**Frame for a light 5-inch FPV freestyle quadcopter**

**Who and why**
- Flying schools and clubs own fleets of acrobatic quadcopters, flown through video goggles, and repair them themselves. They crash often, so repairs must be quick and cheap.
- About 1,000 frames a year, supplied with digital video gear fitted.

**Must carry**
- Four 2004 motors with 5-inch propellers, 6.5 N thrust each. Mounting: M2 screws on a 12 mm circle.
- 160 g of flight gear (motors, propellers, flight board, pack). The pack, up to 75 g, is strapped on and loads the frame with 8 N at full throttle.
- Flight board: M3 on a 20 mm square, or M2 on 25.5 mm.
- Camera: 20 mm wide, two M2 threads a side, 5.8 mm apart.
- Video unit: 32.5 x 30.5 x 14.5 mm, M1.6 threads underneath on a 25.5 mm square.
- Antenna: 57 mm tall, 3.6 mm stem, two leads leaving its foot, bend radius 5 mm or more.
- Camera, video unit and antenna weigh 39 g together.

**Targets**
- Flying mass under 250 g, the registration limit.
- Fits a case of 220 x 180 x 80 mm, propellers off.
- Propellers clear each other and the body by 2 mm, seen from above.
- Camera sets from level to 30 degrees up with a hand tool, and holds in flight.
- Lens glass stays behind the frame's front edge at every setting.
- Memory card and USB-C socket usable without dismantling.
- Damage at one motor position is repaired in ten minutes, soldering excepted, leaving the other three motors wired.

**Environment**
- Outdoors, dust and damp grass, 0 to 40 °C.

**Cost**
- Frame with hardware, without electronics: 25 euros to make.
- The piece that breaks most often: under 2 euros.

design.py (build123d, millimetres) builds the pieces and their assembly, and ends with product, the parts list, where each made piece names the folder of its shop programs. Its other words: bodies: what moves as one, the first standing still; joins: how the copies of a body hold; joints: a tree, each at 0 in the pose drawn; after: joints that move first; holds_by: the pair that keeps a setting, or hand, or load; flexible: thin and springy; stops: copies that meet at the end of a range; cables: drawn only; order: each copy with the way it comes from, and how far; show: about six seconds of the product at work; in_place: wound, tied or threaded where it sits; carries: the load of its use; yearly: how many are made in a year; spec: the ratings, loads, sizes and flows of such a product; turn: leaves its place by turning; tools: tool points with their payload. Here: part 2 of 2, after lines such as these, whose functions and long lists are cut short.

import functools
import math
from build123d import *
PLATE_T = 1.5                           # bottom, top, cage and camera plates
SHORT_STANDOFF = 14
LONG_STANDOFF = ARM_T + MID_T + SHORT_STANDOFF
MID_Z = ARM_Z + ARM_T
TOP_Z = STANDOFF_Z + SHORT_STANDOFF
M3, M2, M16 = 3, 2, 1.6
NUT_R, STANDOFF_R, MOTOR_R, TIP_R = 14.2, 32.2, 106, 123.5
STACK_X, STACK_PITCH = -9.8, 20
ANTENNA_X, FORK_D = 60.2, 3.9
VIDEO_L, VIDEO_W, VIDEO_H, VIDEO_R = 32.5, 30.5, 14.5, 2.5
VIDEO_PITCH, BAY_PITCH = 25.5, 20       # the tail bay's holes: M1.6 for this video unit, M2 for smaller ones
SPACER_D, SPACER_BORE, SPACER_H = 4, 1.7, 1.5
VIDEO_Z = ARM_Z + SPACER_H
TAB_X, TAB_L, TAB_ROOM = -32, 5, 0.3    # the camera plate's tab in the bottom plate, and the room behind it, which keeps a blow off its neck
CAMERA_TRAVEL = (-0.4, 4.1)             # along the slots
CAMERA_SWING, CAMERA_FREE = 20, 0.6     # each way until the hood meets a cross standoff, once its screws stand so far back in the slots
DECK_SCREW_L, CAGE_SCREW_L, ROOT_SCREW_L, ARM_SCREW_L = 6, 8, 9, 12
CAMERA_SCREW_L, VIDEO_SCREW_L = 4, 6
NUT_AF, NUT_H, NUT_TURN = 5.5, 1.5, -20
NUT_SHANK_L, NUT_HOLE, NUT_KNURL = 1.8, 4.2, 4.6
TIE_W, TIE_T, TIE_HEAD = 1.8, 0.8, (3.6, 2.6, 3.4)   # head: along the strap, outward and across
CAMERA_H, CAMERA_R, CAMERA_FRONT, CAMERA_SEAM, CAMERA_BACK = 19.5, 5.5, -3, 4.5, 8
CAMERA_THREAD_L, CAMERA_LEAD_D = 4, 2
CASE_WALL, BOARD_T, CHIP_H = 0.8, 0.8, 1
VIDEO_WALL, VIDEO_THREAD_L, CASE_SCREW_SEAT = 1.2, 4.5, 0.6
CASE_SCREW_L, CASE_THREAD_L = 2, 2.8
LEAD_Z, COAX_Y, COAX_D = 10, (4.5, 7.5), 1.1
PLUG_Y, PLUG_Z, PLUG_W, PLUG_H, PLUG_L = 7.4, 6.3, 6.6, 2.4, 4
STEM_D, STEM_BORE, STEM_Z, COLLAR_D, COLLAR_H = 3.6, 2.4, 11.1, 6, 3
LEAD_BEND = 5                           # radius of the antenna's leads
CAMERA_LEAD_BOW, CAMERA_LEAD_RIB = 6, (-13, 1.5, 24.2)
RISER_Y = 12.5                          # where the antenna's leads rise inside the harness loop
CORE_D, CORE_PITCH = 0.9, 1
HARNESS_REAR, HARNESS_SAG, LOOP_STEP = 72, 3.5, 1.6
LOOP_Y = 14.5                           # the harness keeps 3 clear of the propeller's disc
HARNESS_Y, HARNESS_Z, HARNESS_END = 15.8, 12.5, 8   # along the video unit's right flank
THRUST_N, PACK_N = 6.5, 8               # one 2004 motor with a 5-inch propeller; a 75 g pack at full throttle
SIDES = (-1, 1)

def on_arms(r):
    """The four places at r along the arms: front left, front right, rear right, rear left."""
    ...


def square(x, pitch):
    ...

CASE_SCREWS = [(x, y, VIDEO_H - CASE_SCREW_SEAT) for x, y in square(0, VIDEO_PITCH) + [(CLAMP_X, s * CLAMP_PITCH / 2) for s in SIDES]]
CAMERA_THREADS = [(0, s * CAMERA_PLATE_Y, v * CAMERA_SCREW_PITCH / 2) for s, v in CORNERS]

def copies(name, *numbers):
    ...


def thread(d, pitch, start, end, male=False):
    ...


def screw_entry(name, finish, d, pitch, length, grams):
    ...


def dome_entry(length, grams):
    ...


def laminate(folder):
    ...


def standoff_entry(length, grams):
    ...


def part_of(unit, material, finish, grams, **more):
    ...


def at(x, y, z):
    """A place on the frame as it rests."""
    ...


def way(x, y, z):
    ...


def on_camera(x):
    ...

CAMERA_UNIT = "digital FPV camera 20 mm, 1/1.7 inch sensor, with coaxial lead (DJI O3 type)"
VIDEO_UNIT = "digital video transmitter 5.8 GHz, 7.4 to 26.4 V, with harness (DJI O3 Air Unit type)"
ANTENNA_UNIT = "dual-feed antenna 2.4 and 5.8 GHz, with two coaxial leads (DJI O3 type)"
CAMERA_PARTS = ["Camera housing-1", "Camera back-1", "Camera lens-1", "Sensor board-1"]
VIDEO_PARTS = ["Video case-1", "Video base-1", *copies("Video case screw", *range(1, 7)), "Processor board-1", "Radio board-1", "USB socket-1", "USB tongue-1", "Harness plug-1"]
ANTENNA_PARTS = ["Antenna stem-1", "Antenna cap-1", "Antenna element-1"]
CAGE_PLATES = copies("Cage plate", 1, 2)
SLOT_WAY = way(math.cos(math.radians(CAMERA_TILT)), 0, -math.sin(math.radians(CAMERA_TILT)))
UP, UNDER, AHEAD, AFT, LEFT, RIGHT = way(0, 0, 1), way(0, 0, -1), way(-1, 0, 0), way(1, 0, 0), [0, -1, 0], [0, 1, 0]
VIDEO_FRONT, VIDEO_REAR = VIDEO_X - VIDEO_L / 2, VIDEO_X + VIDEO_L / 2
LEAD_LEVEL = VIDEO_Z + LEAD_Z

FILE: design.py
# With a bow in the cage for the camera's travel, then under the top plate's rib and over the flight board's bay
CAMERA_LEAD = {"d": CAMERA_LEAD_D, "finish": "black rubber", "through": [
    ["camera", on_camera(CAMERA_BACK - CASE_WALL), SLOT_WAY], ["frame", at(TAB_X, CAMERA_LEAD_BOW, LEAD_LEVEL + 2), way(1, 0, 0.3)],
    ["frame", at(*CAMERA_LEAD_RIB), AFT], ["frame", at(VIDEO_FRONT - 2, 0, LEAD_LEVEL), AFT],
    ["frame", at(VIDEO_FRONT + VIDEO_WALL, 0, LEAD_LEVEL), AFT]]}


def antenna_lead(x, y):
    """Out of the stem's foot, along the holder's gutter and up to the radio board"""
    points = [((x, 0, STEM_Z), UNDER), ((x, LEAD_BEND, STEM_Z - LEAD_BEND), RIGHT), ((x, RISER_Y - LEAD_BEND, STEM_Z - LEAD_BEND), RIGHT),
              ((x, RISER_Y, STEM_Z), UP), ((x, RISER_Y, LEAD_LEVEL - LEAD_BEND), UP)]
    run = Vector(-LEAD_BEND, y - RISER_Y).normalized()
    points += [((x + run.X * LEAD_BEND, RISER_Y + run.Y * LEAD_BEND, LEAD_LEVEL), way(run.X, run.Y, 0)),
               ((VIDEO_REAR + 2, y, LEAD_LEVEL), AHEAD), ((VIDEO_REAR - VIDEO_WALL, y, LEAD_LEVEL), AHEAD)]
    return {"d": COAX_D, "finish": "black rubber", "through": [["frame", at(*p), heading] for p, heading in points]}


def harness_core(k, colour):
    """From the plug round a loop behind the tail to the flight board's bay, where it ends tinned for the builder to solder."""
    y, z, back_z = PLUG_Y + (k - 2.5) * CORE_PITCH, VIDEO_Z + PLUG_Z, HARNESS_Z + k * CORE_PITCH
    turn, rear = Vector(0, LOOP_Y - y, back_z - z), HARNESS_REAR - k * LOOP_STEP
    low, back_low, x = z - HARNESS_SAG, back_z - HARNESS_SAG, rear - turn.length / 2
    points = [((VIDEO_REAR + 1, y, z), AFT), ((ANTENNA_X, y, low), AFT), ((x, y, low), AFT), ((rear, y + turn.Y / 2, low + turn.Z / 2), way(*turn.normalized()))]
    points += [(p, AHEAD) for p in ((x, LOOP_Y, back_low), (ANTENNA_X, LOOP_Y, back_low), (VIDEO_REAR - VIDEO_R, HARNESS_Y, back_z), (HARNESS_END, HARNESS_Y, back_z))]
    return {"d": CORE_D, "finish": f"{colour} rubber", "through": [["frame", at(*p), heading] for p, heading in points]}


ANTENNA_LEADS = [antenna_lead(ANTENNA_X + s * COAX_D / 2, y) for s, y in zip(SIDES, COAX_Y[::-1])]
HARNESS = [harness_core(k, colour) for k, colour in enumerate(("black", "red", "grey", "grey", "grey", "grey"))]

product = {
    "name": "Light 5-inch FPV freestyle quadcopter frame",
    "yearly": 1000,
    "pieces": {
        "Arm": laminate("arm"),
        "Bottom plate": laminate("bottom_plate"),
        "Middle plate": laminate("middle_plate"),
        "Top plate": laminate("top_plate"),
        "Cage plate": laminate("cage_plate"),
        "Camera plate left": laminate("camera_plate_left"),
        "Camera plate right": laminate("camera_plate_right"),
        "Antenna holder": {"folder": "antenna_holder", "material": "PA12", "finish": "#17181a plastic"},
        "Short standoff": standoff_entry(SHORT_STANDOFF, 0.5),
        "Long standoff": standoff_entry(LONG_STANDOFF, 0.75),
        "Video spacer": {"bought": f"screw-retaining round spacer M1.6 x {SPACER_H}, outside {SPACER_D}, black nylon", "material": "PA6", "finish": "black plastic", "grams": 0.02},
        "Antenna tie": {"bought": f"cable tie {TIE_W} x 71, black nylon, 36 N", "material": "PA6", "finish": "black plastic", "grams": 0.08, "flexible": True},
        "Press nut": {"bought": f"hexagon press nut M3, stainless, knurled shank {NUT_KNURL} for a hole of {NUT_HOLE}", "material": "stainless steel 304", "finish": "stainless steel", "grams": 0.3,
                      "threads": [thread(M3, 0.5, (0, 0, NUT_H), (0, 0, -NUT_SHANK_L))]},
        "Deck screw": dome_entry(DECK_SCREW_L, 0.22),
        "Root screw": dome_entry(ROOT_SCREW_L, 0.27),
        "Cage screw": dome_entry(CAGE_SCREW_L, 0.25),
        "Arm screw": dome_entry(ARM_SCREW_L, 0.31),
        "Camera screw": screw_entry(f"wafer head cross screw M2x{CAMERA_SCREW_L}, stainless, with locking patch", "stainless steel", M2, 0.4, CAMERA_SCREW_L, 0.13),
        "Video screw": screw_entry(f"wafer head cross screw M1.6x{VIDEO_SCREW_L}, stainless, blackened, with locking patch", "blackened steel", M16, 0.35, VIDEO_SCREW_L, 0.12),
        "Camera housing": part_of(CAMERA_UNIT, "aluminium A380", "#17181a paint", 4.5,
                                  threads=[thread(M2, 0.4, p, (p[0], p[1] - math.copysign(CAMERA_THREAD_L, p[1]), p[2])) for p in CAMERA_THREADS]),
        "Camera back": part_of(CAMERA_UNIT, "aluminium A380", "#17181a paint", 1),
        "Camera lens": part_of(CAMERA_UNIT, "glass", "#39433f paint", 2.2),
        "Sensor board": part_of(CAMERA_UNIT, "FR4", "green plastic", 0.6),
        "Video case": part_of(VIDEO_UNIT, "aluminium A380", "#202225 paint", 13,
                              threads=[thread(M16, 0.35, (x, y, CASE_WALL), (x, y, VIDEO_THREAD_L)) for x, y in square(0, VIDEO_PITCH)]
                              + [thread(M16, 0.35, (x, y, z), (x, y, z - CASE_THREAD_L)) for x, y, z in CASE_SCREWS]),
        "Video base": part_of(VIDEO_UNIT, "aluminium A380", "#202225 paint", 2),
        "Video case screw": screw_entry(VIDEO_UNIT, "blackened steel", M16, 0.35, CASE_SCREW_L, 0.05),
        "Processor board": part_of(VIDEO_UNIT, "FR4", "black plastic", 6),
        "Radio board": part_of(VIDEO_UNIT, "FR4", "green plastic", 5),
        "USB socket": part_of(VIDEO_UNIT, "stainless steel 304", "stainless steel", 0.4, inside="black plastic"),
        "USB tongue": part_of(VIDEO_UNIT, "PA6", "black plastic", 0.1),
        "Harness plug": part_of(VIDEO_UNIT, "PA6", "black plastic", 0.2),
        "Antenna stem": part_of(ANTENNA_UNIT, "PC", "#17181a plastic", 1.2),
        "Antenna cap": part_of(ANTENNA_UNIT, "PC", "#17181a plastic", 1.2),
        "Antenna element": part_of(ANTENNA_UNIT, "FR4", "green plastic", 0.6),
    },
    "bodies": {"frame": ["Bottom plate-1"], "camera": CAMERA_PARTS + copies("Camera screw")},
    "joins": [*[[nut_copy, "Middle plate-1", "press"] for nut_copy in copies("Press nut")],
              *[[strap, held, "tie"] for strap in copies("Antenna tie", 1, 2) for held in ("Antenna stem-1", "Long standoff-3")]],
    "joints": [{"name": "camera", "type": "turn-slide", "on": "frame", "moves": "camera", "at": on_camera(0), "axis": SLOT_WAY, "about": RIGHT,
                "range": {"slide": list(CAMERA_TRAVEL), "turn": [-CAMERA_SWING, CAMERA_SWING]}, "after": {"camera.slide": CAMERA_FREE},
                "holds_by": ["Camera screw-1", "Camera plate left-1"]}],
    "stops": [{"joint": "camera.turn", "at": CAMERA_SWING, "between": ["Camera housing-1", "Long standoff-1"]},
              {"joint": "camera.turn", "at": -CAMERA_SWING, "between": ["Camera housing-1", "Long standoff-2"]},
              *[{"joint": "camera.slide", "at": end, "between": ["Camera screw-1", "Camera plate left-1"]} for end in CAMERA_TRAVEL]],
    "tools": [{"on": "Top plate-1", "at": at(0, 0, TOP_Z + PLATE_T), "payload_kg": 0.16}],   # the flight gear of a 250 g build
    "carries": [{"on": ["Top plate-1"], "newtons": PACK_N}],
    # Supply: one rail, 14.8 or 22.2 V from the pack by way of the flight board (neither is fitted), 1.2 A at most.
    # Video unit: red and black of the six-core harness; its four other cores are the serial pair, signal ground and the control signal.
    # Camera: supplied and read by the video unit through its coaxial lead. Antenna: two coaxial leads from the video unit's radio board.
    # The frame has no motor, brake, encoder, fan or stop button, and no cell; the radio disarms the aircraft.
    "cables": [CAMERA_LEAD, *ANTENNA_LEADS, *HARNESS],
    "order": [
        {"group": "cross", "steps": [{"put": ["Middle plate-1"]}, {"put": copies("Press nut"), "from": UP, "travel": 10}]},
        {"group": "camera", "steps": [{"put": CAMERA_PARTS},
                                      {"put": ["Camera plate left-1"], "from": LEFT, "travel": 10},
                                      {"put": copies("Camera screw", 1, 2), "from": LEFT, "travel": 10},
                                      {"put": ["Camera plate right-1"], "from": RIGHT, "travel": 10},
                                      {"put": copies("Camera screw", 3, 4), "from": RIGHT, "travel": 10}]},
        {"put": ["Bottom plate-1"]},
        {"put": ["@camera"], "from": UP, "travel": 35},
        # The cage plates are held home, and the camera plates forward on their tabs, while the cage screws are tightened
        {"put": CAGE_PLATES, "from": AHEAD, "travel": 50},
        {"put": ["Long standoff-1"], "from": UP, "travel": 15},
        {"put": ["Cage screw-1"], "from": LEFT, "travel": 15},
        {"put": ["Cage screw-3"], "from": RIGHT, "travel": 15},
        {"put": ["Long standoff-2"], "from": UNDER, "travel": 15},
        {"put": ["Cage screw-2"], "from": LEFT, "travel": 15},
        {"put": ["Cage screw-4"], "from": RIGHT, "travel": 15},
        # The bottom plate lies in a nest whose driver bits hold the screws up, and whose four pins carry the arms by their motor bores.
        # Each arm drops over its screw and its pin, and the cross over the four screws
        {"put": copies("Arm screw"), "from": UNDER, "travel": 20},
        *[{"put": [arm_copy], "from": UP, "travel": 20} for arm_copy in copies("Arm")],
        {"put": ["@cross"], "from": UP, "travel": 20},
        {"put": copies("Root screw"), "from": UNDER, "travel": 15},
        {"put": copies("Short standoff"), "from": UP, "travel": 20},
        # The spacers keep the video screws in the plate until they are run up into the unit
        {"put": copies("Video screw"), "from": UNDER, "travel": 10},
        {"put": copies("Video spacer"), "from": UP, "travel": 10},
        {"put": VIDEO_PARTS, "from": UP, "travel": 30},
        {"put": ["Long standoff-3"], "from": UP, "travel": 25},
        {"put": ["Deck screw-6"], "from": UNDER, "travel": 12},
        {"put": ["Antenna holder-1"], "from": UP, "travel": 25},
        # The antenna, plugged in, lies aside on its leads until the tail screw is in
        {"put": ["Top plate-1"], "from": UP, "travel": 25},
        {"put": copies("Deck screw", 1, 2, 3, 4, 5), "from": UP, "travel": 15},
        {"put": ANTENNA_PARTS, "from": AFT, "travel": 20},
        {"put": copies("Antenna tie", 1, 2), "in_place": "tied"},
    ],
    "show": [{"move": {"camera.slide": CAMERA_FREE}, "seconds": 0.4}, {"move": {"camera.turn": CAMERA_SWING}, "seconds": 1.2},
             {"move": {"camera.turn": -CAMERA_SWING}, "seconds": 1.8}, {"move": {"camera.turn": 0}, "seconds": 1},
             {"move": {"camera.slide": CAMERA_TRAVEL[1]}, "seconds": 0.8}, {"move": {"camera.slide": 0}, "seconds": 0.8}],
    "spec": {"grams": 89.5,   # an estimate: 50.5 for the frame and 39 for video unit, camera and antenna
             "mates": [["Bottom plate-1", f"holes {STACK_PITCH}"], ["Bottom plate-1", f"holes {VIDEO_PITCH}"]],
             "loads": [{"on": arm_copy, "newtons": THRUST_N, "way": UP, "at": at(x, y, MID_Z)} for arm_copy, (x, y) in zip(copies("Arm"), on_arms(MOTOR_R))]},
}
